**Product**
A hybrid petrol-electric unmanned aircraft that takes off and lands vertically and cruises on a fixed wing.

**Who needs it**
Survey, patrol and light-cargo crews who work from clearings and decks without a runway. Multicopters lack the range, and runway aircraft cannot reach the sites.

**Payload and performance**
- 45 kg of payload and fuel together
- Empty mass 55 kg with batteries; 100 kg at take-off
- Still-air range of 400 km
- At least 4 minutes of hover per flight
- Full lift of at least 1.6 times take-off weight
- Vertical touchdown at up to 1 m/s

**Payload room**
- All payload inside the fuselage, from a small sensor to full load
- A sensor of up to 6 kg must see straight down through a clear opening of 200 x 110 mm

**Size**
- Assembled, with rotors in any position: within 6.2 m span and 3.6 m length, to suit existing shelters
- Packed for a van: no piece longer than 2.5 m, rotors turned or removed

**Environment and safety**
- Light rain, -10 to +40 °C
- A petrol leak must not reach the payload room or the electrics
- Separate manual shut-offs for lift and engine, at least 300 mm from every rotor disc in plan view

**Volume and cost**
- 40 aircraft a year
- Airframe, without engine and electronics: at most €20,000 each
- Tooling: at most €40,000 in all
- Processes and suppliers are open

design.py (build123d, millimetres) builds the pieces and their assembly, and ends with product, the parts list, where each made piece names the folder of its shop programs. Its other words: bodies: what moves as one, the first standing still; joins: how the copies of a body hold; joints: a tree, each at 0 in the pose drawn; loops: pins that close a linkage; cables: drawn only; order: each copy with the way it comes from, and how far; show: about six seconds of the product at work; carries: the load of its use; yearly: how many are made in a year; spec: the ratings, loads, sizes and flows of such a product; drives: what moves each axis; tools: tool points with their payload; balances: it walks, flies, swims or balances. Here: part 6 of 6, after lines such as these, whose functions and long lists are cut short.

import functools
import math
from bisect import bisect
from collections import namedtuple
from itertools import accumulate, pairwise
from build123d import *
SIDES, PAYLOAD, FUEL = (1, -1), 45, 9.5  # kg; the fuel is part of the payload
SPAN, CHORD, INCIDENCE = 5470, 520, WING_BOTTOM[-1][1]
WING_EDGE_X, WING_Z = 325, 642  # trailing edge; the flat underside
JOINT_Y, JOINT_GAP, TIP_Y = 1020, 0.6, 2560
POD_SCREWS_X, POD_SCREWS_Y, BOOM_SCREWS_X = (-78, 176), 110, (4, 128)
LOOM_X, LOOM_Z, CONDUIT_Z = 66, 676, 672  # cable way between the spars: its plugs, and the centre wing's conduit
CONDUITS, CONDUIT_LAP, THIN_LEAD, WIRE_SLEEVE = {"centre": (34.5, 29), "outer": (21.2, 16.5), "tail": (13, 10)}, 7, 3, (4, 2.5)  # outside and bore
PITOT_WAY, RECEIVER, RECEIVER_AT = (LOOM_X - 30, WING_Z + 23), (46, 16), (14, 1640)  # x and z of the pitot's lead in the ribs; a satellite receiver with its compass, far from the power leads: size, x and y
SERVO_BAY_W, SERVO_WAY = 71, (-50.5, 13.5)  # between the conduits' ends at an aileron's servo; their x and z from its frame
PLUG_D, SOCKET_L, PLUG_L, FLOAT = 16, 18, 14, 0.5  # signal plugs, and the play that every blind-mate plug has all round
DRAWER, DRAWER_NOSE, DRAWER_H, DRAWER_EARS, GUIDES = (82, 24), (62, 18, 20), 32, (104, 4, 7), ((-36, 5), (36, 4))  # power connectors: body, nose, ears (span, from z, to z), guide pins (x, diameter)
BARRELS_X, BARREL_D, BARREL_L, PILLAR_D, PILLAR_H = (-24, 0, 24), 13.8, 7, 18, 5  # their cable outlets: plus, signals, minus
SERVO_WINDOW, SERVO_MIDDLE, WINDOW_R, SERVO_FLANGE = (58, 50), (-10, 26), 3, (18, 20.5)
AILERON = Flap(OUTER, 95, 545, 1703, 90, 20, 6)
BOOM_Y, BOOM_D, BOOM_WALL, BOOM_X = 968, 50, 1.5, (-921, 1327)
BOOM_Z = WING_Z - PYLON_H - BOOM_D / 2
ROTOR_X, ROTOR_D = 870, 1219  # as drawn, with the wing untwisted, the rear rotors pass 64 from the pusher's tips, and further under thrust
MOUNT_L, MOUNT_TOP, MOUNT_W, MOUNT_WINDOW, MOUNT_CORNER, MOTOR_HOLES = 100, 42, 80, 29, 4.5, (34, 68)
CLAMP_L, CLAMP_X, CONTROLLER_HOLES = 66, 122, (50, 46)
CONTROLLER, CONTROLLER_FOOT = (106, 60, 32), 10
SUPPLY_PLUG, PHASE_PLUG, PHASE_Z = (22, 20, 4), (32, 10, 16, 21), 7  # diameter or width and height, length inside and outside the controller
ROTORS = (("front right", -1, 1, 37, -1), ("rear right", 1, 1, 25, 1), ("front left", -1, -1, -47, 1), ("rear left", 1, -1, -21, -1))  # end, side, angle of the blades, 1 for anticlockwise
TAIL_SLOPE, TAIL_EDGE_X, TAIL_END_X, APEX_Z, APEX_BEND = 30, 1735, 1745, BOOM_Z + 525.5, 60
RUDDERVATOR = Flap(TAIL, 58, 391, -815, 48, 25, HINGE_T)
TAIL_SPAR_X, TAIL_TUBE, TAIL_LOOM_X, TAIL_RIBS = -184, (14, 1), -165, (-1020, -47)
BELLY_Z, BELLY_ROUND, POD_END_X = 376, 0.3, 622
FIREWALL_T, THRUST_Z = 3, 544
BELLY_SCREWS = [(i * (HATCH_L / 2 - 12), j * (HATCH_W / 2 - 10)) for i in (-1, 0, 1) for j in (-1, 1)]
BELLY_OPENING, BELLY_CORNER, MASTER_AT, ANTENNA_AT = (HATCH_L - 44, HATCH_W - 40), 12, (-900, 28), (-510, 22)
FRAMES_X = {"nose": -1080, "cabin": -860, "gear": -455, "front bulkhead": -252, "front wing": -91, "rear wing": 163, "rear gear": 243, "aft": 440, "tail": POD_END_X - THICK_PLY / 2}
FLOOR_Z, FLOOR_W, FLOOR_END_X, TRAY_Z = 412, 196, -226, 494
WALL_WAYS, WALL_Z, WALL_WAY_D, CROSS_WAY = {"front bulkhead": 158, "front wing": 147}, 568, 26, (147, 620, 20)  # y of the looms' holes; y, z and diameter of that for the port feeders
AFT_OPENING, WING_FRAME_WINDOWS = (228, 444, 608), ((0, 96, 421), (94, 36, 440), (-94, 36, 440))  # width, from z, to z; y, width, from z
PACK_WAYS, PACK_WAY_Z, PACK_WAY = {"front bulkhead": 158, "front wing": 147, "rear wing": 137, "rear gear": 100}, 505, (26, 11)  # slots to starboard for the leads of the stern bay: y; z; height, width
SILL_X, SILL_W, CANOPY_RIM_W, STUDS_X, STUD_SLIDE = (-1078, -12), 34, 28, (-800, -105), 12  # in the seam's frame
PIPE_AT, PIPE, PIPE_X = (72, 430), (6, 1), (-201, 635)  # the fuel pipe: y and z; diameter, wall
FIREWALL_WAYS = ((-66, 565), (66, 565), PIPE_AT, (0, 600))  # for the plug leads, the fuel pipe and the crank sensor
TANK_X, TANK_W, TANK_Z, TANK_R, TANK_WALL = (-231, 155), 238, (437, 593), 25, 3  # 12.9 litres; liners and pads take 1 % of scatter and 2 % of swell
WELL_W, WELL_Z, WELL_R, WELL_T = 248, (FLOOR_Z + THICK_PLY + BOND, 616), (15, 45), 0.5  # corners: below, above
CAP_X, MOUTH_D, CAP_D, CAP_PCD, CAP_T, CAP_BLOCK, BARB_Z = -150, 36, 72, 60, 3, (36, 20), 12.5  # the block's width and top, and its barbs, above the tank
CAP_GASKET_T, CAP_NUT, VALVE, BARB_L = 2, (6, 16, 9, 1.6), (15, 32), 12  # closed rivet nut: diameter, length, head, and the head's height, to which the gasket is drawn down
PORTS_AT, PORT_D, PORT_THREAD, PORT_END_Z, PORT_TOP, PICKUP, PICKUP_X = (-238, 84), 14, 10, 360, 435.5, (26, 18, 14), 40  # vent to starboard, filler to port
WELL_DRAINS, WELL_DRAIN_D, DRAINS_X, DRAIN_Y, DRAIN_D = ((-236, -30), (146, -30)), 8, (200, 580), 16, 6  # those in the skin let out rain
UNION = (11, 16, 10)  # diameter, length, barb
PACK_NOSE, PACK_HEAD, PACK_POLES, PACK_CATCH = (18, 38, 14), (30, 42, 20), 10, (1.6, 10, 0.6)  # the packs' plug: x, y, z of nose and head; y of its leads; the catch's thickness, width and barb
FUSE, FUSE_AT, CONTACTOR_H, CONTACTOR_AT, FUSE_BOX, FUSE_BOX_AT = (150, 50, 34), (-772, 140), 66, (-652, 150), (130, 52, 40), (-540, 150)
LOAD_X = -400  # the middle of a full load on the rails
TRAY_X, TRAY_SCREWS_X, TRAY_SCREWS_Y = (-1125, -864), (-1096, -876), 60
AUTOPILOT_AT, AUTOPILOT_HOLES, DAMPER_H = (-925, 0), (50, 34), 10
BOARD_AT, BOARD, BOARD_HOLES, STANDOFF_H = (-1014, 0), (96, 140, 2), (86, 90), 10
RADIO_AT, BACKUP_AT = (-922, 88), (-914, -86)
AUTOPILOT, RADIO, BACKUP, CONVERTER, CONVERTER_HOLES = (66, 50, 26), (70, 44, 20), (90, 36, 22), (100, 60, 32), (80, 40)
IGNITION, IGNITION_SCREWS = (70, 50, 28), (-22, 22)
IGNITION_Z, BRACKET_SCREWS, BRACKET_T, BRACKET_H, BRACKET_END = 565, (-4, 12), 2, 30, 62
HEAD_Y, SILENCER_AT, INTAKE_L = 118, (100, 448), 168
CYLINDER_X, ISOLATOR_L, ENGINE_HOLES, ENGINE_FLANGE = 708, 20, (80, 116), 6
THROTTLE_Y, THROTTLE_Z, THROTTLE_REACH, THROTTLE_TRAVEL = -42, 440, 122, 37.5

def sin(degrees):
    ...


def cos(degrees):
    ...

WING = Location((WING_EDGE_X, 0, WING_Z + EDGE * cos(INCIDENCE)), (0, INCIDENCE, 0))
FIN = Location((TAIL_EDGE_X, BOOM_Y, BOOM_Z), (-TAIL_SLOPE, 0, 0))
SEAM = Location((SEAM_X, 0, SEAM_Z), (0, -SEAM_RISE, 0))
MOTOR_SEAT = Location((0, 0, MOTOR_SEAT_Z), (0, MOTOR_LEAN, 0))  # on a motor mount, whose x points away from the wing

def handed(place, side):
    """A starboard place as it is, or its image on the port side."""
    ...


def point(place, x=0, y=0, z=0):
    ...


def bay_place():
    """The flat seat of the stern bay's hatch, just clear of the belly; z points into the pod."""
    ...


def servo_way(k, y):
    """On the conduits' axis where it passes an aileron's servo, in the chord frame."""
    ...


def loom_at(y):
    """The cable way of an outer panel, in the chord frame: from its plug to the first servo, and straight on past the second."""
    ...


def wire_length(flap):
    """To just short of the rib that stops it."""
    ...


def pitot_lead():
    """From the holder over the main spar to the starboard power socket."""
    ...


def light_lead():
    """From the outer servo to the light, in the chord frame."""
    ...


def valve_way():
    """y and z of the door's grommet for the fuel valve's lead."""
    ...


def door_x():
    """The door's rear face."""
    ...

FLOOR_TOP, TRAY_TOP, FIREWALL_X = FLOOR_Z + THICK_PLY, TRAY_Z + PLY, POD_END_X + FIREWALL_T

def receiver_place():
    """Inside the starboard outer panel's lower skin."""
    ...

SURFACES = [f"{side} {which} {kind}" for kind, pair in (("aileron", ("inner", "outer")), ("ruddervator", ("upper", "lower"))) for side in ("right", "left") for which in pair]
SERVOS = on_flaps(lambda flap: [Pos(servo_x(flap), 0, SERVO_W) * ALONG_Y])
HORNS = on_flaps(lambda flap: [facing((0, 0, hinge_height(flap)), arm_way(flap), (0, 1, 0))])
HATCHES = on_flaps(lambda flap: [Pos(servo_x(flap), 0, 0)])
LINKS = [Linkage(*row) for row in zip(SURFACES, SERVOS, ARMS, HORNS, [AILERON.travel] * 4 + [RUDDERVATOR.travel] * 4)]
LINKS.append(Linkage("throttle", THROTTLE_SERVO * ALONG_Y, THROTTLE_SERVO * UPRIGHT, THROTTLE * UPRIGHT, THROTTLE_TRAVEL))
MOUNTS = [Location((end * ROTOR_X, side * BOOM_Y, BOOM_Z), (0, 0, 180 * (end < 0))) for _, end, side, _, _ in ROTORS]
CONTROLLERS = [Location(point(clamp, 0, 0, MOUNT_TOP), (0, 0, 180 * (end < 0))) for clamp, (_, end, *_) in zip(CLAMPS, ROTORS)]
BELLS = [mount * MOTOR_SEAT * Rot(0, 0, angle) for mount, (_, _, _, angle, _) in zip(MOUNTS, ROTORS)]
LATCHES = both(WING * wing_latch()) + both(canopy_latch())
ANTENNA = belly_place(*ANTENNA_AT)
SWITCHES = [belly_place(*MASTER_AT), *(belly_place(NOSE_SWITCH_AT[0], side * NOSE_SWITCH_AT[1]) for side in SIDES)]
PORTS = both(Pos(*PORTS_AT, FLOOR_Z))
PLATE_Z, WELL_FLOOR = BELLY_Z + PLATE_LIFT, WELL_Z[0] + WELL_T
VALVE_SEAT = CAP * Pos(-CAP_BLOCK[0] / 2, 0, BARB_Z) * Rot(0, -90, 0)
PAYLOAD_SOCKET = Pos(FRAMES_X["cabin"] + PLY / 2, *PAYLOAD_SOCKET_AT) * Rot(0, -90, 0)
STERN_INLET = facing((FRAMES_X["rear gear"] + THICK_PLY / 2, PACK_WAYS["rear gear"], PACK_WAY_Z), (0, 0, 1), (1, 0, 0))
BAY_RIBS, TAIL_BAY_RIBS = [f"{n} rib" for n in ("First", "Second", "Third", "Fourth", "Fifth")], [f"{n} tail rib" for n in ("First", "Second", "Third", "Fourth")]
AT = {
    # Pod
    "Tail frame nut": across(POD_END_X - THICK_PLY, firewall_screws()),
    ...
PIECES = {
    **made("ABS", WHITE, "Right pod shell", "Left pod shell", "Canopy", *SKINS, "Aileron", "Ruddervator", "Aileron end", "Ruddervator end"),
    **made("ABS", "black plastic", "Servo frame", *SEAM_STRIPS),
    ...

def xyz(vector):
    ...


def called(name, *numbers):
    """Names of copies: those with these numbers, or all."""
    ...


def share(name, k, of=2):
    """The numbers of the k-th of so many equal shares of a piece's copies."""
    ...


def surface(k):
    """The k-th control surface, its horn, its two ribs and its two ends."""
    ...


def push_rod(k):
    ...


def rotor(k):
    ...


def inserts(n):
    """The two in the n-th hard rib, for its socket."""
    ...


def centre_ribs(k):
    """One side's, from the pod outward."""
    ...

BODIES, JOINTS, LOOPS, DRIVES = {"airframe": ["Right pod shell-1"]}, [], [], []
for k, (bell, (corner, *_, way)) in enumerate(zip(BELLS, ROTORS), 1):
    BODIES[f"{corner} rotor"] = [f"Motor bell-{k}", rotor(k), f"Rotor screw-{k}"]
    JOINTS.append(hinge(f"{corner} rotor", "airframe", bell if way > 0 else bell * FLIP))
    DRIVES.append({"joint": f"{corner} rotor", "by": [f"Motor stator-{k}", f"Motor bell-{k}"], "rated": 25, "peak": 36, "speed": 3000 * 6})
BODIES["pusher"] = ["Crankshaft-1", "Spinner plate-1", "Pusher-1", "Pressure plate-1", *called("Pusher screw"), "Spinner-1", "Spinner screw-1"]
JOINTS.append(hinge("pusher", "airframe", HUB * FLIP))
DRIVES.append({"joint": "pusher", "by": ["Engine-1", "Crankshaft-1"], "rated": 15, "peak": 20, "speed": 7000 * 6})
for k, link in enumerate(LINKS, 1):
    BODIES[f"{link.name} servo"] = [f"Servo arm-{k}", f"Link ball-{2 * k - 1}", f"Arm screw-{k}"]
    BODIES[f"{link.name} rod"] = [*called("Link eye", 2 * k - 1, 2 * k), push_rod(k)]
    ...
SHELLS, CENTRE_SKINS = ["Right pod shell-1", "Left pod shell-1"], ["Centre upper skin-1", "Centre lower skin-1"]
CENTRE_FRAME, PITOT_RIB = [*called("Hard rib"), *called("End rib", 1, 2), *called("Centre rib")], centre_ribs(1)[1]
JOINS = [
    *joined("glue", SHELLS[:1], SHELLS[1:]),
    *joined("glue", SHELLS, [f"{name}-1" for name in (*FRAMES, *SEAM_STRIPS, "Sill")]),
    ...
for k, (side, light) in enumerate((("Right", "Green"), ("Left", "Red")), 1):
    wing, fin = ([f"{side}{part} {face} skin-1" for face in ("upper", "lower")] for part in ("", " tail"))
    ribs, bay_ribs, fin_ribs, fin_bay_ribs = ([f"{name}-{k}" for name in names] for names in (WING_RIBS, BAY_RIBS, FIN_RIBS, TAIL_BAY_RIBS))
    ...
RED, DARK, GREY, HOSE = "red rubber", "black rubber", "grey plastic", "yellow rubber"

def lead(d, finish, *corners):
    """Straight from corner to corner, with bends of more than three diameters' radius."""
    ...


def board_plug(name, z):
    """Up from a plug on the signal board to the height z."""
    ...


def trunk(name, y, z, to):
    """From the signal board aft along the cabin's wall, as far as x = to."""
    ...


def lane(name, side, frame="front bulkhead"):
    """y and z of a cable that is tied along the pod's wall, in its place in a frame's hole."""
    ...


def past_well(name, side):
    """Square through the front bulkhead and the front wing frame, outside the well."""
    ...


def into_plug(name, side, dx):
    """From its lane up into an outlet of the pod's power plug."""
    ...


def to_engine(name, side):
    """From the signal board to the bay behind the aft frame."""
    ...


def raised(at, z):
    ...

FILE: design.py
def pack_cables():
    """The packs' lead: plus and minus side by side to the main plug, the link from pack to pack, and both thermistors. It has slack for the tray's whole travel."""
    def outlet(k, y, z=PACK_HEAD[2] / 2):
        return point(AT["Battery plug"][k], -PACK_HEAD[0] / 2, y, z)
    def to_main(d, finish, start, y, end):
        return lead(d, finish, start, (start.X, y, start.Z), (end.X, y, start.Z), (end.X, y, end.Z), end)
    link = outlet(0, PACK_POLES), outlet(1, -PACK_POLES)
    return [
        to_main(9, RED, outlet(0, -PACK_POLES), 80, outlet(2, PACK_POLES)),
        to_main(9, DARK, outlet(1, PACK_POLES), 89.5, outlet(2, -PACK_POLES)),
        lead(9, RED, link[0], link[0] + (0, 32, 0), link[1] + (0, 32, 0), link[1]),
        *(to_main(2.5, GREY, outlet(k, 0, PACK_HEAD[2] - 3), 68 + 3 * k, outlet(2, 1.5 - 3 * k)) for k in (0, 1)),
    ]


def stern_cables():
    """From the fuse holder, along the starboard wall and outside the well, to the stern inlet: plus, the thermistors and minus."""
    lid, cables = FLOOR_TOP + FUSE[2], []
    frames = [(FRAMES_X[name] + dx, y) for name, y in PACK_WAYS.items() for dx in (-15, 15)][:-1]
    for d, finish, dx, dz in ((9, RED, 26, 7.5), (4, GREY, 37, 0), (9, DARK, 48, -7.5)):
        start = (FUSE_AT[0] + dx, FUSE_AT[1] + 17)
        way = [start, (CONTACTOR_AT[0] - 25, 174), (FUSE_BOX_AT[0] + 50, 174), (FRAMES_X["gear"], 166), *frames, (STERN_INLET.position.X, frames[-1][1])]
        cables.append(lead(d, finish, (*start, lid), *((x, y, PACK_WAY_Z + dz) for x, y in way)))
    return cables


def power_cables():
    fuse, minus = ((FUSE_AT[0] + x, FUSE_AT[1] + y, FLOOR_TOP + FUSE[2]) for x, y in ((12, -3), (42, -16)))
    lid, over = FLOOR_TOP + FUSE_BOX[2], 520
    coil_in, coil_out = ((CONTACTOR_AT[0] + dx, CONTACTOR_AT[1], FLOOR_TOP + CONTACTOR_H) for dx in (-11, 11))
    box_plus, bar, level = (FUSE_BOX_AT[0] - 40, FUSE_BOX_AT[1], lid), (FUSE_BOX_AT[0] - 16, FUSE_BOX_AT[1] - 12, lid), TRAY_Z - CONVERTER[2] / 2
    cables = [lead(9, finish, a, raised(a, over), raised(b, over), b) for finish, a, b in ((RED, fuse, coil_in), (RED, coil_out, box_plus), (DARK, minus, bar))]
    feeds = [(FUSE_AT[0] - FUSE[0] / 2, 140, 432), (-890, 140, 432)], [(FUSE_BOX_AT[0] - 40, FUSE_BOX_AT[1] - FUSE_BOX[1] / 2, 425), (FUSE_BOX_AT[0] - 40, 106, 425), (-890, 106, 425)]
    for side, colour, feed, dx, pole in zip(SIDES, (RED, DARK), feeds, (BARRELS_X[0], BARRELS_X[2]), ("plus", "minus")):
        pin, out = Vector(board_plug("converter", 0)[0]) + (side * 3.6, 0, 0), BOARD_AT[0] - 22 + side * 3.6
        right, left = ((FUSE_BOX_AT[0] + x - side * 6, FUSE_BOX_AT[1] + y, lid) for x, y in ((36, 8), (8, -12)))
        way_y, way_z, cross = CROSS_WAY[0] - side * 4.5, CROSS_WAY[1] + 2, FRAMES_X["front bulkhead"] + 40 - side * 5
        cables += [
            lead(4, colour, *feed, (-935, side * 18, level), (BOARD_AT[0] + CONVERTER[0] / 2, side * 18, level)),
            lead(5, colour, (out, CONVERTER[1] / 2, level), (out, 118, level), (out, 118, 548), (pin.X, pin.Y, 548), pin),
            lead(8, colour, right, raised(right, lid + 30), (right[0] + 70, 155 - side * 17, WALL_Z + 10), (right[0] + 140, *lane(pole, 1)), *past_well(pole, 1), *into_plug(pole, 1, dx)),
            lead(8, colour, left, raised(left, way_z - 30), (left[0] + 70, way_y, way_z), (cross, way_y, way_z), (cross, -way_y - side * 9, way_z + 2), past_well(pole, -1)[1], *into_plug(pole, -1, dx)),
        ]
    return [*pack_cables(), *stern_cables(), *cables, lead(6, DARK, *board_plug("backup", 541), (BOARD_AT[0] - 26, BACKUP_AT[1], 541), (BACKUP_AT[0] - 30, BACKUP_AT[1], 541), (BACKUP_AT[0] - 30, BACKUP_AT[1], TRAY_TOP + BACKUP[2]))]


def signal_cables():
    pilot, master, coax, behind = TRAY_TOP + DAMPER_H + AUTOPILOT[2] / 2, point(SWITCHES[0], 0, 0, 16), ANTENNA_AT[0] - 25, 543
    throttle, remote, socket = point(LINKS[-1].servo, -30, 0, 40), TRAY_Z - CONVERTER[2] / 2, point(PAYLOAD_SOCKET, 0, 0, 14)
    valve, ahead, pilot_x = point(VALVE_SEAT, 0, -VALVE[0] / 2, VALVE[1] / 2), door_x() - 14, AUTOPILOT_AT[0] - AUTOPILOT[0] / 2
    cables = [
        lead(4, GREY, *to_engine("throttle", -1), (behind + 11, -60, 560), (behind, throttle.Y, 490), (behind, throttle.Y, throttle.Z), throttle),
        lead(4, GREY, *to_engine("ignition", 1), (565, 14, IGNITION_Z), (POD_END_X - IGNITION[2], 14, IGNITION_Z)),
        lead(3, DARK, *board_plug("fuel valve", 560), (TRAY_X[1] - 36, -140, 580), (ahead, -140, 580), (ahead, *valve_way()), (valve.X, *valve_way()), valve),
        lead(4, GREY, *board_plug("payload", 534), (-905, -142, 534), (-905, -142, socket.Z), (-905, socket.Y, socket.Z), socket),
        lead(4, GREY, *trunk("contactor", 182, 542, CONTACTOR_AT[0]), (CONTACTOR_AT[0], 186, 445), (CONTACTOR_AT[0], CONTACTOR_AT[1] + 20, 445)),
        lead(3, GREY, *trunk("fuse", 182, 534, FUSE_AT[0]), (FUSE_AT[0], 182, 442), (FUSE_AT[0], FUSE_AT[1] + FUSE[1] / 2, 442)),
        lead(3, GREY, *board_plug("master switch", 531), (BOARD_AT[0] - 38, 108, 531), (BOARD_AT[0] - 38, 108, 440), (master.X, 60, master.Z), master + (0, 6, 0)),
        lead(3, GREY, master - (6, 0, 0), master - (24, 0, 0), (master.X - 40, 0, remote), (BOARD_AT[0] + CONVERTER[0] / 2, 0, remote)),
        lead(4, GREY, *board_plug("autopilot", pilot + 8), (pilot_x, 0, pilot + 8)),
        lead(3, GREY, *board_plug("second supply", pilot + 8), (pilot_x - 40, 14, pilot + 8), (pilot_x, 14, pilot + 8)),
        lead(2.5, GREY, (AUTOPILOT_AT[0], AUTOPILOT[1] / 2, pilot), (AUTOPILOT_AT[0], 36, pilot), (AUTOPILOT_AT[0], 47, TRAY_TOP + 8), (AUTOPILOT_AT[0], RADIO_AT[1] - RADIO[1] / 2, TRAY_TOP + 8)),
        lead(3, DARK, (RADIO_AT[0] + RADIO[0] / 2, RADIO_AT[1], 508), (-876, RADIO_AT[1], 508), (-854.5, 112, 508), (-854.5, 112, 400), (coax, 112, 400), (coax, ANTENNA_AT[1], 400), (*ANTENNA_AT, 400), point(ANTENNA, 0, 0, 10)),
        lead(3, DARK, (608, 0, IGNITION_Z + IGNITION[1] / 2), (608, *FIREWALL_WAYS[3]), (775, *FIREWALL_WAYS[3]), (775, 0, THRUST_Z + 24.5)),
    ]
    for k, (name, y, z) in enumerate((("front pack", 177, 526), ("rear pack", 177, 552))):
        x = FUSE_AT[0] - 22 + 10 * k
        cables.append(lead(2.5, GREY, *trunk(name, y, z, x), (x, y, 442), (x, FUSE_AT[1] + FUSE[1] / 2, 442)))
    for side, hand_name, switch, nose in zip(SIDES, ("right", "left"), ("lift switch", "ignition switch"), SWITCHES[1:]):
        way_y, way_z, port = side * abs(FIREWALL_WAYS[0][0]), FIREWALL_WAYS[0][1], (AUTOPILOT_AT[0] + 14, side * AUTOPILOT[1] / 2, pilot + 8)
        cables += [
            lead(8, GREY, *trunk(f"{hand_name} wing", *lane("loom", side), 0)[:-1], *past_well("loom", side), *into_plug("loom", side, BARRELS_X[1])),
            lead(3, GREY, *board_plug(switch, 530), raised(tuple(point(nose, 0, 0, 45)), 530), point(nose, 0, 0, 45), point(nose, 0, 0, 22)),
            lead(3, DARK, port, (port[0], side * 50, port[2]), (TRAY_X[1] - 16, *lane("receiver", side)), *past_well("receiver", side), *into_plug("receiver", side, BARRELS_X[1] + 5.5)),
            lead(5, DARK, (600, side * IGNITION[0] / 2, way_z), (600, way_y, way_z), (647, way_y, way_z), (647, side * (HEAD_Y + 26), THRUST_Z), (CYLINDER_X - 9, side * (HEAD_Y + 26), THRUST_Z)),
        ]
    return cables


def hoses():
    """All lie in the well, but the short one to the carburettor, which has a fire sleeve."""
    top, down, pickup = TANK_Z[1] + BARB_Z, TANK_X[0] - 9, TANK_Z[0] + TANK_WALL + PICKUP[2] / 2
    front, rear = point(AT["Pipe union"][0], 0, 0, UNION[1] / 2 + UNION[2]), point(AT["Pipe elbow"][0], UNION[0] / 2 + UNION[2], 0, UNION[1] / 4)
    return [
        lead(6, HOSE, point(VALVE_SEAT, 0, 0, VALVE[1] + BARB_L), (down, 0, top), (down, 0, PIPE_AT[1]), (down, *PIPE_AT), front),
        lead(6, RED, rear, (rear.X, 22, rear.Z), (CYLINDER_X - 34, 22, THROTTLE_Z), (CYLINDER_X - 23, 22, THROTTLE_Z)),
        lead(6, HOSE, (CAP_X, 0, TANK_Z[1] + CAP_NUT[3]), (CAP_X, 0, 540), (PICKUP_X - 70, 0, pickup), (PICKUP_X - PICKUP[0] / 2, 0, pickup)),
        *(lead(9, HOSE, (CAP_X, math.copysign(CAP_BLOCK[0] / 2 + BARB_L, y), top), (CAP_X, y, top), (x, y, top), (x, y, PORT_TOP)) for x, y, _ in (port.position for port in PORTS)),
    ]


def wing_cables(side):
    inner, outer, over = side * (POD_SCREWS_Y + DRAWER[1] / 2), side * (BOOM_Y - DRAWER[1] / 2), WING_Z + DRAWER_H + 3
    def outward(dx, *stations, dz=0):
        way = [loom_at(JOINT_Y + JOINT_GAP + PLUG_L), servo_way(0, -SERVO_BAY_W / 2), *stations]
        return [point(WING, at.X + dx, side * at.Y, at.Z + dz) for at in way]
    cables = [lead(d, finish, (LOOM_X + dx, inner, z), (LOOM_X + dx, outer, z)) for d, finish, dx, z in ((8, RED, -7, 668), (8, DARK, 7, 668), (6, GREY, 0, 661.5))]
    cables.append(lead(5, GREY, (LOOM_X, inner, 670), (LOOM_X, side * 160, 670), (LOOM_X, side * 220, over), (LOOM_X, side * (JOINT_Y - SOCKET_L), over)))
    for k, (servo, dx) in enumerate(zip(SERVOS[1 - side : 3 - side], (4.2, 0))):
        cables.append(lead(4, GREY, *outward(dx, servo_way(k, 40 - SERVO_MIDDLE[1])), point(servo, -30, 0, 40)))
    cables.append(lead(THIN_LEAD, DARK, *outward(-4, servo_way(1, -SERVO_BAY_W / 2)), *(point(WING, at.X, side * at.Y, at.Z) for at in light_lead())))
    receiver = [point(receiver_place(), 0, y, 8) for y in (70, RECEIVER[0] / 2)]
    cables.append(lead(THIN_LEAD, DARK, *outward(0, servo_way(0, -18), dz=4), *((at.X, side * at.Y, at.Z) for at in receiver)))
    return cables + [lead(THIN_LEAD, DARK, *pitot_lead())] * (side > 0)


def boom_cables(side):
    boom, fin, foot = Pos(0, side * BOOM_Y, BOOM_Z), handed(FIN, side), WING_Z - PILLAR_H - BARREL_L - BOOM_Z
    to_tail = ((LOOM_X, 3, foot), (LOOM_X, 3, 1), (LOOM_X + 45, 11, 6), (1200, 11, 6), (1260, 5.5, 2), (BOOM_X[1] - PLUG_L, 5.5, 2))
    cables = [lead(5, GREY, *(point(boom, *at) for at in to_tail))]
    for controller, mount, (_, end, its_side, _, _) in zip(CONTROLLERS, MOUNTS, ROTORS):
        if its_side != side:
            continue
        plug = MOUNT_TOP - SUPPLY_PLUG[2]
        for d, finish, outlet, back, y, z in ((6.5, RED, BARRELS_X[0], 0, 3.4, -8), (3, GREY, BARRELS_X[1], 5.5, 3 * end, 0.5), (6.5, DARK, BARRELS_X[2], 0, -3.4, -8)):
            x = (LOOM_X + outlet + 3.3 * end, end * (ROTOR_X - CLAMP_X - back))
            cables.append(lead(d, finish, *(point(boom, *at) for at in ((x[0], 0, foot), (x[0], y, z), (x[1], y, z), (x[1], y, plug)))))
        for out, angle in ((3.5, 30), (10.5, 40), (17.5, 50)):
            y = CONTROLLER[1] / 2 + out
            way = [point(controller, x, y + bow, PHASE_Z) for x, bow in ((PHASE_PLUG[0] / 2 + 1, 0), (24, 0), (CONTROLLER[0] / 2, 7))]
            cables.append(lead(6.5, DARK, *way, point(mount * MOTOR_SEAT, -46 * cos(angle), 46 * sin(angle), 5)))
    for servo, dz in zip(SERVOS[5 - side : 7 - side], (-2.1, 2.1)):
        y = point(fin.inverse() * servo, -30, 0, 40).Y
        by_spar = [(x, side * 8, math.copysign(12, dz)) for x in (TAIL_SPAR_X - 40, TAIL_LOOM_X)]
        way = [(BOOM_X[1] + SOCKET_L - TAIL_EDGE_X, 0, dz), *by_spar, (TAIL_LOOM_X, -side * 16, dz), (TAIL_LOOM_X, y, dz)]
        cables.append(lead(4, GREY, *(point(fin, *at) for at in way), point(servo, -30, 0, 40)))
    return cables


# ---------------------------------------------------------------- order of assembly

ABOVE, BELOW, AHEAD, BEHIND, PORT, STARBOARD = (0, 0, 1), (0, 0, -1), (-1, 0, 0), (1, 0, 0), (0, -1, 0), (0, 1, 0)


def put(way, travel, *names):
    """One after the other, all from the same side; a list goes in together."""
    return [{"put": name if isinstance(name, list) else [name], "from": xyz(way), "travel": travel} for name in names]


def fit(name, numbers=(), travel=40, sense=1):
    """Each copy along its own axis; those that come the same way share a step."""
    steps = {}
    for n in numbers or range(1, len(AT[name]) + 1):
        steps.setdefault(tuple(xyz(Plane(AT[name][n - 1]).z_dir * sense)), []).append(f"{name}-{n}")
    return [step for way, names in steps.items() for step in put(way, travel, names)]


def group(name, way, travel, *steps):
    return [{"group": name, "steps": list(steps)}, *put(way, travel, f"@{name}")]


def linkage_steps(k):
    """Both ball links go on the rod, which is then offered up beside arm and horn."""
    link, eye = LINKS[k - 1], Plane(AT["Link eye"][2 * k - 2])
    ends = [[f"Link eye-{n}", f"Link ball-{n}"] for n in (2 * k - 1, 2 * k)]
    steps = [*put(eye.x_dir, 20, push_rod(k)), *put(-eye.x_dir, 30, ends[0]), *put(eye.x_dir, 30, ends[1])]
    if k > len(SURFACES):
        return [*group("throttle link", BEHIND, 150, *steps), *fit("Arm screw", [k])]
    return [*group(f"{link.name} link", Plane(link.arm).x_dir, 30, *steps), *fit("Arm screw", [k], 15), *fit("Horn screw", [k], 20), *fit("Horn nut", [k], 10)]


def servo_steps(k):
    hatch, up = f"{('Right', 'Left')[(k - 1) // 2 % 2]} servo hatch-{(k - 1) % 2 + 1 + 2 * (k > 4)}", Plane(HATCHES[k - 1]).z_dir
    steps = [*put(up, 20, hatch), *put(up, 50, [f"Servo-{k}", f"Servo arm-{k}"]), *fit("Servo screw", share("Servo screw", k, 8), 15)]
    return [*group(f"{SURFACES[k - 1]} hatch", -up, 40, *steps), *fit("Hatch screw", share("Hatch screw", k, 8), 15), *linkage_steps(k)]


def surface_steps(first, flap):
    """Two surfaces go in from behind, over their lugs."""
    steps = []
    for k in (first, first + 1):
        (shell, horn_name, *plates), place, along_hinge = surface(k), Plane(HATCHES[k - 1]), Plane(HORNS[k - 1]).z_dir
        inside = [step for name, way, travel in zip(plates, (-1, 1, -1, 1), (flap.length // 2 + 10,) * 2 + (10, 10)) for step in put(along_hinge * way, travel, name)]
        steps += group(SURFACES[k - 1], place.x_dir, 120, *put(ABOVE, 10, shell), *put(-place.z_dir, 30, horn_name), *inside)
    return steps


def by_path(name, *moves):
    """From its place outward."""
    return {"put": [name], "path": [list(move) for move in moves]}


def beam_steps(frame, k):
    return [*put(ABOVE, 10, frame), *put(BEHIND, 30, f"Wing beam-{k}"), *fit("Beam screw", share("Beam screw", k))]


def gear_steps(k):
    bolts = [step for name in ("Cleat washer", "Cleat bolt") for step in fit(name, share(name, k), 25)]
    return [*put(BELOW, 40, called("Gear cleat", *share("Gear cleat", k))), *bolts, *put(BELOW, 30, f"Gear plate-{k}")]


def rear_frame_steps():
    """Two frames are threaded along the keelsons and lifted into their laps."""
    drop = (0, 0, PLATE_Z - AFT_OPENING[1] - 2)
    aft = {"group": "aft frame", "steps": [*put(ABOVE, 10, "Aft frame-1"), *fit("Pipe grommet", travel=10)]}
    gear = {"group": "rear gear frame", "steps": [*put(ABOVE, 10, "Rear gear frame-1"), *fit("Inlet nut", sense=-1), *put(BEHIND, 20, "Stern inlet-1"), *fit("Inlet screw")]}
    threaded = [gear, by_path("@rear gear frame", drop, (400, 0, 0)), aft, by_path("@aft frame", drop, (200, 0, 0))]
    lugs = [*put(STARBOARD, 80, called("Bay lug", 1, 2)), *put(PORT, 80, called("Bay lug", 3, 4)), *fit("Lug bolt", travel=25)]
    return [*beam_steps("Rear wing frame-1", 2), *put(BEHIND, 20, called("Rear keelson")), *threaded, *lugs, *put(BEHIND, 480, called("Longeron")), *gear_steps(2)]


def well_steps():
    end = [*put(BEHIND, 20, "Rear bulkhead-1"), *fit("Bulkhead grommet", travel=10)]
    return [*put(ABOVE, 10, "Tank well-1"), *end, *put(AHEAD, 430, called("Rear tank pad"), "Tank liner-2", "Tank liner-1")]


def fuel_steps():
    """All but the vent nipple and the filler coupling, which come from below, goes in from the cabin, once the pod is closed, and comes out the same way for service."""
    steps, up = [*put(BELOW, 80, "Vent nipple-1", "Filler coupling-1")], (0, 0, 330)
    steps += [by_path(name, (0, 0, 45), (-150, 0, 0), up) for name in called("Port nut")]
    steps += [by_path(name, (0, 0, 82), (-400 - x, 0, 0), up) for name, (x, _) in zip(called("Drain tube"), WELL_DRAINS)]
    pickup = by_path("Fuel pickup-1", (0, 0, 20), (CAP_X - PICKUP_X, 0, 0), (0, 0, 170))
    tank = [*put(ABOVE, 10, "Fuel tank-1"), *fit("Cap nut"), pickup, *put(ABOVE, 20, "Cap gasket-1", "Tank cap-1"), *fit("Cap screw"), *put(AHEAD, 20, "Fuel valve-1")]
    door = [*put(ABOVE, 10, "Tank door-1"), *put(BEHIND, 20, called("Front tank pad")), *fit("Door grommet", travel=10)]
    steps += [{"group": "tank", "steps": tank}, by_path("@tank", (-430, 0, 0), up), {"group": "tank door", "steps": door}, by_path("@tank door", (-5, 0, 0), (0, 0, 12), (-150, 0, 0), up)]
    return [*steps, *(by_path(name, (-150, 0, 0), up) for name in called("Door screw"))]


def belly_steps():
    bows = [*put(BELOW, 30, called("Bow spacer"), called("Landing bow", 1, 2)), *fit("Bow screw")]
    bay = [*put(-Plane(bay_place()).z_dir, 30, called("Bay spacer"), "Bay hatch-1"), *fit("Bay screw")]
    return [*bows, *bay, *put(BELOW, 40, "Belly hatch-1"), *fit("Belly screw")]


def switch_steps(k, name):
    way = Plane(AT["Switch"][k - 1]).z_dir
    return [*put(-way, 40, f"{name} switch-1"), *put(way, 30, f"Switch nut-{k}")]

def pod_steps():
    floor = [*put(ABOVE, 20, "Floor-1"), *put(ABOVE, 30, called("Cargo rail")), *fit("Floor screw"), *fit("Rail washer"), *fit("Rail nut"), *put(BEHIND, 450, called("Track nut")), *put(BELOW, 40, [*called("Floor nut"), *called("Front keelson")])]
    socket = [*put(ABOVE, 10, "Cabin frame-1"), *put(BEHIND, 30, "Payload socket-1"), *put(AHEAD, 30, "Switch nut-4")]
    frames = [
        *group("floor", ABOVE, 20, *floor),
        *group("cabin frame", AHEAD, 30, *socket),
        *put(BELOW, 300, "Front gear frame-1"),
        *gear_steps(1),
        {"group": "front wing frame", "steps": beam_steps("Front wing frame-1", 1)},
        by_path("@front wing frame", (0, 0, PLATE_Z - WELL_Z[0] - 1), (280, 0, 0)),
        *group("well", BEHIND, 430, *well_steps()),
        *group("rear frames", BEHIND, 30, *rear_frame_steps()),
        *put(BEHIND, 860, "Fuel pipe-1"),
        by_path("Pipe union-1", (-80, 0, 0), (0, 0, 300)),
        {"group": "front bulkhead", "steps": [*put(ABOVE, 10, "Front bulkhead-1"), *fit("Door nut"), *put(AHEAD, 10, "Door gasket-1")]},
        by_path("@front bulkhead", (-8, 0, 0), (0, 0, 300)),
        *put(ABOVE, 30, "Deck plate-1", ["Deck strip-1", "Spine strip-1"]),
        *put(BELOW, 30, "Keel strip-1"),
    ]
    anchors = [[f"Anchor nut-{k}" for k, (_, y) in enumerate(BELLY_SCREWS, 1) if y * side > 0] for side in SIDES]
    tray = [
        *put(ABOVE, 10, "Avionics tray-1"),
        *put(BELOW, 30, "Converter-1"),
        *fit("Converter screw"),
        *group("autopilot", ABOVE, 30, *put(ABOVE, 10, "Autopilot-1"), *fit("Damper", sense=-1)),
        *put(ABOVE, 50, [*called("Standoff"), "Radio-1", "Backup battery-1"]),
        *fit("Avionics screw"),
        *put(ABOVE, 50, "Signal board-1"),
        *fit("Board screw"),
    ]
    return [
        {"put": SHELLS[:1]},
        *put(ABOVE, 20, anchors[0]),
        *switch_steps(1, "Master"),
        *switch_steps(2, "Lift"),
        *group("nose frame", PORT, 260, *put(ABOVE, 10, "Nose frame-1"), *put(BELOW, 30, "Nose strip-1")),
        *group("frames", PORT, 260, *frames),
        *group("tail frame", BEHIND, 40, *put(ABOVE, 10, "Tail frame-1"), *fit("Tail frame nut", sense=-1)),
        *put(-Plane(ANTENNA).z_dir, 30, "Antenna-1"),
        *(by_path(name, xyz(Plane(ANTENNA).z_dir * 80), (0, -260, 0)) for name in ("Antenna washer-1", "Antenna nut-1")),
        *group("left shell", PORT, 260, *put(ABOVE, 10, SHELLS[1]), *put(ABOVE, 20, anchors[1]), *switch_steps(3, "Ignition")),
        *put(ABOVE, 40, [*called("Wing spacer"), *called("Power plug", 1, 2)]),
        *(step for k in (1, 2) for step in group(f"ledge {k}", ABOVE, 200, *put(ABOVE, 10, f"Tray ledge-{k}"), *fit("Ledge nut", share("Ledge nut", k), sense=-1))),
        *group("avionics", ABOVE, 200, *tray),
        *fit("Tray screw"),
        *put(ABOVE, 280, ["Fuse-1", "Contactor-1", "Fuse box-1"]),
        *fit("Unit screw"),
        *put(ABOVE, 60, "Sill-1"),
        *fuel_steps(),
        *belly_steps(),
    ]


def engine_steps():
    bracket = [*put(ABOVE, 10, "Throttle bracket-1"), *fit("Throttle servo nut", travel=8), *put(PORT, 60, ["Servo-9", "Servo arm-9"]), *fit("Throttle servo screw")]
    firewall = [
        *put(ABOVE, 10, "Firewall-1"),
        *fit("Grommet", travel=10),
        *put(AHEAD, 40, "Ignition-1"),
        *fit("Ignition screw"),
        *group("throttle servo", AHEAD, 40, *bracket),
        *fit("Bracket screw"),
        *fit("Bracket nut", travel=8),
        *linkage_steps(9),
        *fit("Isolator"),
        *fit("Isolator ring", travel=15),
        *put(BEHIND, 120, ["Engine-1", *called("Cylinder head"), "Crankshaft-1", "Throttle lever-1"]),
        *fit("Engine screw", travel=55),
        *fit("Snubbing washer", travel=15),
        *fit("Engine nut", travel=15),
        *fit("Arm screw", [10]),
    ]
    return [
        *group("power unit", BEHIND, 120, *firewall),
        *fit("Firewall screw"),
        by_path("Pipe elbow-1", (12, 0, 0), (0, 0, -60)),
        *put(BELOW, 40, [*called("Silencer"), "Air filter-1"]),
        *put(BEHIND, 60, "Spinner plate-1", "Pusher-1", "Pressure plate-1"),
        *fit("Pusher screw", travel=60),
        *put(BEHIND, 120, "Spinner-1", "Spinner screw-1"),
    ]


def centre_wing_steps():
    """The ribs are threaded on the main spar from the middle outward."""
    def hard_rib(n, way):
        return group(f"hard rib {n}", way, JOINT_Y, *put(ABOVE, 10, f"Hard rib-{n}"), *put(BELOW, 20, inserts(n)))
    up, ahead = Plane(WING).z_dir, -Plane(WING).x_dir
    steps = [*put(ABOVE, 10, "Main spar-1"), *put(STARBOARD, JOINT_Y + 20, "Centre rib-1")]
    for k, way in ((1, STARBOARD), (2, PORT)):
        steps += hard_rib(k, way)
        for name in centre_ribs(k):
            steps += group("pitot rib", way, JOINT_Y, *put(ABOVE, 10, name), *put(PORT, 20, "Pitot block-1")) if name == PITOT_RIB else put(way, JOINT_Y, name)
        steps += [*put(way, JOINT_Y, f"Centre conduit-{k}", f"Boom rib-{k}"), *put(way, 30, f"End rib-{k}", f"Signal socket-{k}")]
    steps += [*put(STARBOARD, 2 * JOINT_Y + 20, "Rear spar-1"), *put(ahead, 30, "Centre nose spar-1"), *put(-up, 120, CENTRE_SKINS[1]), *put(up, 120, CENTRE_SKINS[0], called("Latch keeper", 1, 2))]
    steps += [*put(BELOW, 50, called("Power socket", 1, 2, 3, 4)), *fit("Socket screw"), *put(ahead, 90, "Pitot holder-1", "Pitot-1")]
    return [*group("centre wing", ABOVE, 80, *steps), *fit("Wing washer"), *fit("Long wing screw", travel=110), *fit("Short wing screw", travel=110)]


def boom_steps(k):
    steps = [*put(ABOVE, 10, f"Boom-{k}"), *put(AHEAD, 1120, f"Boom sleeve-{k}"), *fit("Rivet nut", share("Rivet nut", k))]
    steps += group(f"boom plug {k}", BEHIND, 30, *put(ABOVE, 10, f"Plug plate-{k}"), *put(AHEAD, 30, f"Signal plug-{k + 2}"))
    steps += [*fit("Lead bush", share("Lead bush", k)), *put(ABOVE, 70, f"Pylon-{k}", f"Pylon tail-{k}", called("Pylon post", *share("Pylon post", k)), f"Power plug-{k + 2}")]
    for n, way in ((2 * k - 1, AHEAD), (2 * k, BEHIND)):
        controller = group(f"controller {n}", ABOVE, 40, *put(ABOVE, 10, f"Speed controller-{n}"), *put(BELOW, 30, f"Supply plug-{n}"))
        motor = put(Plane(BELLS[n - 1]).z_dir, 60, [f"Motor stator-{n}", f"Motor bell-{n}"])
        steps += [*put(way, 650, f"Controller clamp-{n}"), *fit("Clamp screw", share("Clamp screw", n, 4)), *fit("Boom bush", [n]), *controller, *fit("Controller screw", share("Controller screw", n, 4), 60)]
        steps += [*put(way, 550, f"Motor mount-{n}"), *fit("Cross bolt", [n], 70), *fit("Mount screw", share("Mount screw", n, 4)), *fit("Cross nut", [n]), *motor, *fit("Motor screw", share("Motor screw", n, 4))]
        steps += put(Plane(CONTROLLERS[n - 1]).y_dir, PHASE_PLUG[2] + 4, f"Phase plug-{n}")
    steps += put(AHEAD, 30, f"Boom cap-{k}")
    return [*group(f"boom {k}", BELOW, 160, *steps), *fit("Long boom screw", [k], 130), *fit("Short boom screw", [k], 130)]


def skin_steps(name, up, first, part, k, more=()):
    """Hinge ribs and lugs, the lower skin with its servo frames, and the upper skin. The moulds hold both skins while the glue sets."""
    hinges = [copy for piece in (f"{part} hinge", f"{part} lug") for copy in called(piece, *share(piece, k))]
    frames = [step for n in (first, first + 1) for step in fit("Servo frame", [n], 10)]
    lower = group(f"{name.lower()} lower skin", -up, 80, *put(up, 10, f"{name} lower skin-1"), *frames, *more)
    return [*put(Plane(AT[f"{part} lug"][2 * k - 1]).x_dir, 30, hinges), *lower, *put(up, 120, f"{name} upper skin-1")]


def control_steps(first, flap, wire, k):
    return [*surface_steps(first, flap), *fit(wire, [k], wire_length(flap) + 10), *servo_steps(first), *servo_steps(first + 1)]


def tail_steps():
    steps = []
    for k, (name, side) in enumerate((("Right", 1), ("Left", -1)), 1):
        fin = Plane(handed(FIN, side))
        inward, first = fin.y_dir * -side, 2 * k + 3
        socket_tube = [*put(ABOVE, 10, f"Tail tube-{k}"), *put(AHEAD, 60, f"Tail collar-{k}"), *put(AHEAD, 100, f"Signal socket-{k + 2}"), *put(BEHIND, 30, f"Tail cap-{k}")]
        ribs = [f"{rib_name}-{k}" for rib_name in TAIL_BAY_RIBS]
        half = [*put(inward, 10, f"Tail spar-{k}"), *put(-inward, 80, f"Tail root rib-{k}"), *put(inward, 820, *ribs[:3], f"Upper tail conduit-{k}", ribs[3])]
        half += [*put(-inward, 330, f"Lower tail conduit-{k}"), *put(inward, 30, f"Tail web-{k}", f"Tail top rib-{k}"), *put(AHEAD, 30, f"Tail nose spar-{k}"), *skin_steps(f"{name} tail", fin.z_dir, first, "Tail", k)]
        half += [*put(-inward, 80, f"Tail root-{k}", f"Cable bush-{k}"), *group(f"tail tube {k}", -inward, 80, *socket_tube), *fit("Spar pin", [k], 60), *fit("Spar plug", [k], 20), *put(inward, 40, f"{name} apex-1")]
        half += [*control_steps(first, RUDDERVATOR, "Tail wire", k), *fit("Wire screw", [k])]
        steps += group(f"{name.lower()} tail", BELOW, 40, *half)
    return [*group("tail", BEHIND, 100, *steps, *fit("Apex washer"), *fit("Apex screw"), *fit("Apex nut")), *fit("Collar screw", travel=80), *fit("Collar nut")]


def panel_steps(k):
    (name, light, out), up = (("Right", "Green", STARBOARD), ("Left", "Red", PORT))[k - 1], Plane(WING).z_dir
    inboard, (root, outer, sleeve) = -Vector(out), (Plane(AT[run][k - 1]).z_dir for run in ("Root conduit", "Outer conduit", "Wire sleeve"))
    web = group(f"{name.lower()} web", out, 30, *put(ABOVE, 10, f"Aileron web-{k}"), *put(-Plane(WING).x_dir, 20, f"Spar rib-{k}"))
    ribs = [f"{rib_name}-{k}" for rib_name in BAY_RIBS]
    steps = [*put(out, 10, f"Outer spar-{k}"), *put(inboard, 700, f"Pin rib-{k}", ribs[0], f"Root rib-{k}", f"Incidence pin-{k}"), *put(out, 30, f"Signal plug-{k}")]
    steps += [*put(sleeve, 400, f"Wire sleeve-{k}"), *put(out, 800, ribs[1]), *put(root, 600, f"Root conduit-{k}"), *put(out, 600, *ribs[2:]), *put(outer, 420, f"Outer conduit-{k}")]
    steps += [*web, *put(out, 30, f"Tip rib-{k}"), *put(-Plane(WING).x_dir, 30, f"Outer nose spar-{k}")]
    steps += skin_steps(name, up, 2 * k - 1, "Aileron", k, fit("Satellite receiver", [k], 20))
    steps += [*put(Plane(AT["Position light"][k - 1]).z_dir, 30, f"{light} light-1"), *control_steps(2 * k - 1, AILERON, "Aileron wire", k)]
    return [*group(f"{name.lower()} wing", out, 330, *steps), *put(up, 30, [f"Latch case-{k}", f"Latch lever-{k}"])]


def last_steps():
    seam, steps = Plane(SEAM), []
    for k, bell in enumerate(BELLS, 1):
        steps += put(Plane(bell).z_dir, 40, rotor(k), f"Rotor screw-{k}")
    rim = [*put(ABOVE, 10, "Canopy rim-1"), *fit("Canopy stud", sense=-1), *fit("Stud screw")]
    canopy = [*put(ABOVE, 10, "Canopy-1"), *group("canopy rim", -seam.z_dir, 40, *rim), *(step for k in (3, 4) for step in put(Plane(LATCHES[k - 1]).z_dir, 30, f"Latch keeper-{k}"))]
    tray = group("battery tray", ABOVE, 260, *put(ABOVE, 10, "Battery tray-1", called("Battery stop")), *put(BELOW, 10, called("Tray foot")))
    steps += [*tray, *fit("Track screw"), *put(ABOVE, 260, called("Battery")), {"put": called("Battery strap"), "in_place": "threaded"}, *fit("Battery plug", travel=20)]
    steps += [{"group": "canopy", "steps": canopy}, {"put": ["@canopy"], "path": [xyz(seam.x_dir * -STUD_SLIDE), xyz(seam.z_dir * 150)]}]
    return steps + [step for k in (3, 4) for step in put(Plane(LATCHES[k - 1]).z_dir, 30, [f"Latch case-{k}", f"Latch lever-{k}"])]


def flying(turns, roll=0, pitch_up=0, throttle=0, pusher=0):
    pose = {f"{row[0]} rotor": 360 * turns for row in ROTORS} | {"pusher": 360 * pusher, "throttle servo": throttle * THROTTLE_TRAVEL}
    for link in LINKS[:8]:
        pose[f"{link.name} servo"] = link.travel * (roll if "aileron" in link.name else pitch_up * (1 if "left" in link.name else -1))
    return pose


product = {
    "name": "Hybrid VTOL fixed-wing UAV",
    "yearly": 40,
    "pieces": PIECES,
    "bodies": BODIES,
    "joins": JOINS,
    "joints": JOINTS,
    "loops": LOOPS,
    "drives": DRIVES,
    # The centre of mass is kept between x = -60 and -15. It lies at -28 empty, and the tank lies on it, so burning fuel leaves the balance alone.
    # All payload rides inside, on the cabin's rails, and the packs' tray balances it. Up to 6 kg (a sensor over the hatch): the tray slides along the same rails.
    # From 14 kg to the full 35.5: the tray goes into the stern bay, which leaves the whole cabin free, and the load is clamped with its middle at x = -760 for 14 kg,
    # -600 for 20, -500 for 25 and -400 for 35.5. A load between 6 and 14 kg is made up to 14.
    "tools": [
        {"on": "Fuel tank-1", "at": [sum(TANK_X) / 2, 0, sum(TANK_Z) / 2], "payload_kg": FUEL},
        {"on": "Cargo rail-1", "at": [LOAD_X, 0, FLOOR_TOP + 100], "payload_kg": PAYLOAD - FUEL},
    ],
    "carries": [{"on": called("Cargo rail"), "newtons": round(PAYLOAD * 9.81)}],
    "balances": True,
    # 88.8 V, 205 A in hover, 550 A for seconds, to which the autopilot holds it: two packs in series, each on one polarised plug; their lead's main plug goes into the fuse holder's lid, or into the stern
    #   inlet, which a pair joins to the same terminals. Then the 400 A fuse, contactor and fuse box (25 mm2, plus and minus side by side); from a 200 A fuse
    #   for each side a pair of 16 mm2 through the centre wing to the boom, a pair of 10 mm2 to each speed controller, and three phases of 10 mm2 from there to its motor, all silicone wire.
    # 8.4 V, 40 A, 60 A for seconds: the converter, on a 10 A fuse ahead of the contactor, or else the backup pack, which it tops up. On the signal board each
    #   of the nine servos has its own 7 A fuse and its own core; the lights, the ignition with the fuel valve, the contactor's coil and the payload socket have their own fuses.
    # 5 V, 1.5 A, twice: one regulator on the 8.4 V rail and one of low drop on the backup pack itself, each by its own lead to one of the autopilot's two inputs,
    #   and from its limited ports to the radio and, by two CAN leads through the wing looms, to both satellite receivers. These lie 3,260 apart in the outer panels and give
    #   the heading; each has a compass, 650 from the nearest power lead. The pitot, and the fuse holder's sensors with the thermistors, have a current-limited regulator each.
    # The autopilot drives servos and speed controllers through the wing looms. It reads the packs' volts and amps (in the fuse holder), their two thermistors, the backup
    #   pack's volts, the controllers' telemetry and, through a resistor and a clamp, the engine's speed; it has a serial line to the payload socket. The crank sensor goes to the ignition, the antenna to the radio.
    # Stop: under the nose, the lift switch feeds the contactor's coil, and the ignition switch the ignition and the fuel valve, both switched in their plus lead; the autopilot
    #   can cut each, and unpowered all are off. The engine is started, with a hand-held starter on the spinner, while the lift switch is off.
    # The master switch in the belly turns off the converter and the backup pack. Ring lugs, cable ties and the small leads' plugs are not drawn
    # Petrol: pumped in at the belly's coupling; drawn from the pickup through the valve on the tank's top, which stops any siphon, and the pipe to the carburettor; vented by 6 bore below the belly.
    "cables": [*power_cables(), *signal_cables(), *hoses(), *(cable for side in SIDES for cable in (*wing_cables(side), *boom_cables(side)))],
    "order": [*pod_steps(), *engine_steps(), *centre_wing_steps(), *boom_steps(1), *boom_steps(2), *tail_steps(), *panel_steps(1), *panel_steps(2), *last_steps()],
    "show": [
        {"move": flying(3), "seconds": 1.5, "steady": True},
        {"move": flying(6, throttle=1, pusher=4), "seconds": 1.5, "steady": True},
        {"move": flying(7, 1, 1, 1, 7), "seconds": 1, "steady": True},
        {"move": flying(7, -1, -1, 0, 10), "seconds": 1.2, "steady": True},
        {"move": flying(9, throttle=-1, pusher=11), "seconds": 1, "steady": True},
    ],
    # Without carbon skins this one weighs 63 kg and takes off at 108 with all 45 aboard; lift motors, wires and fuses are sized for that.
    "spec": {"size": [3030, SPAN, 1130], "grams": 55000, "volts": 88.8, "watts": 17000},
}
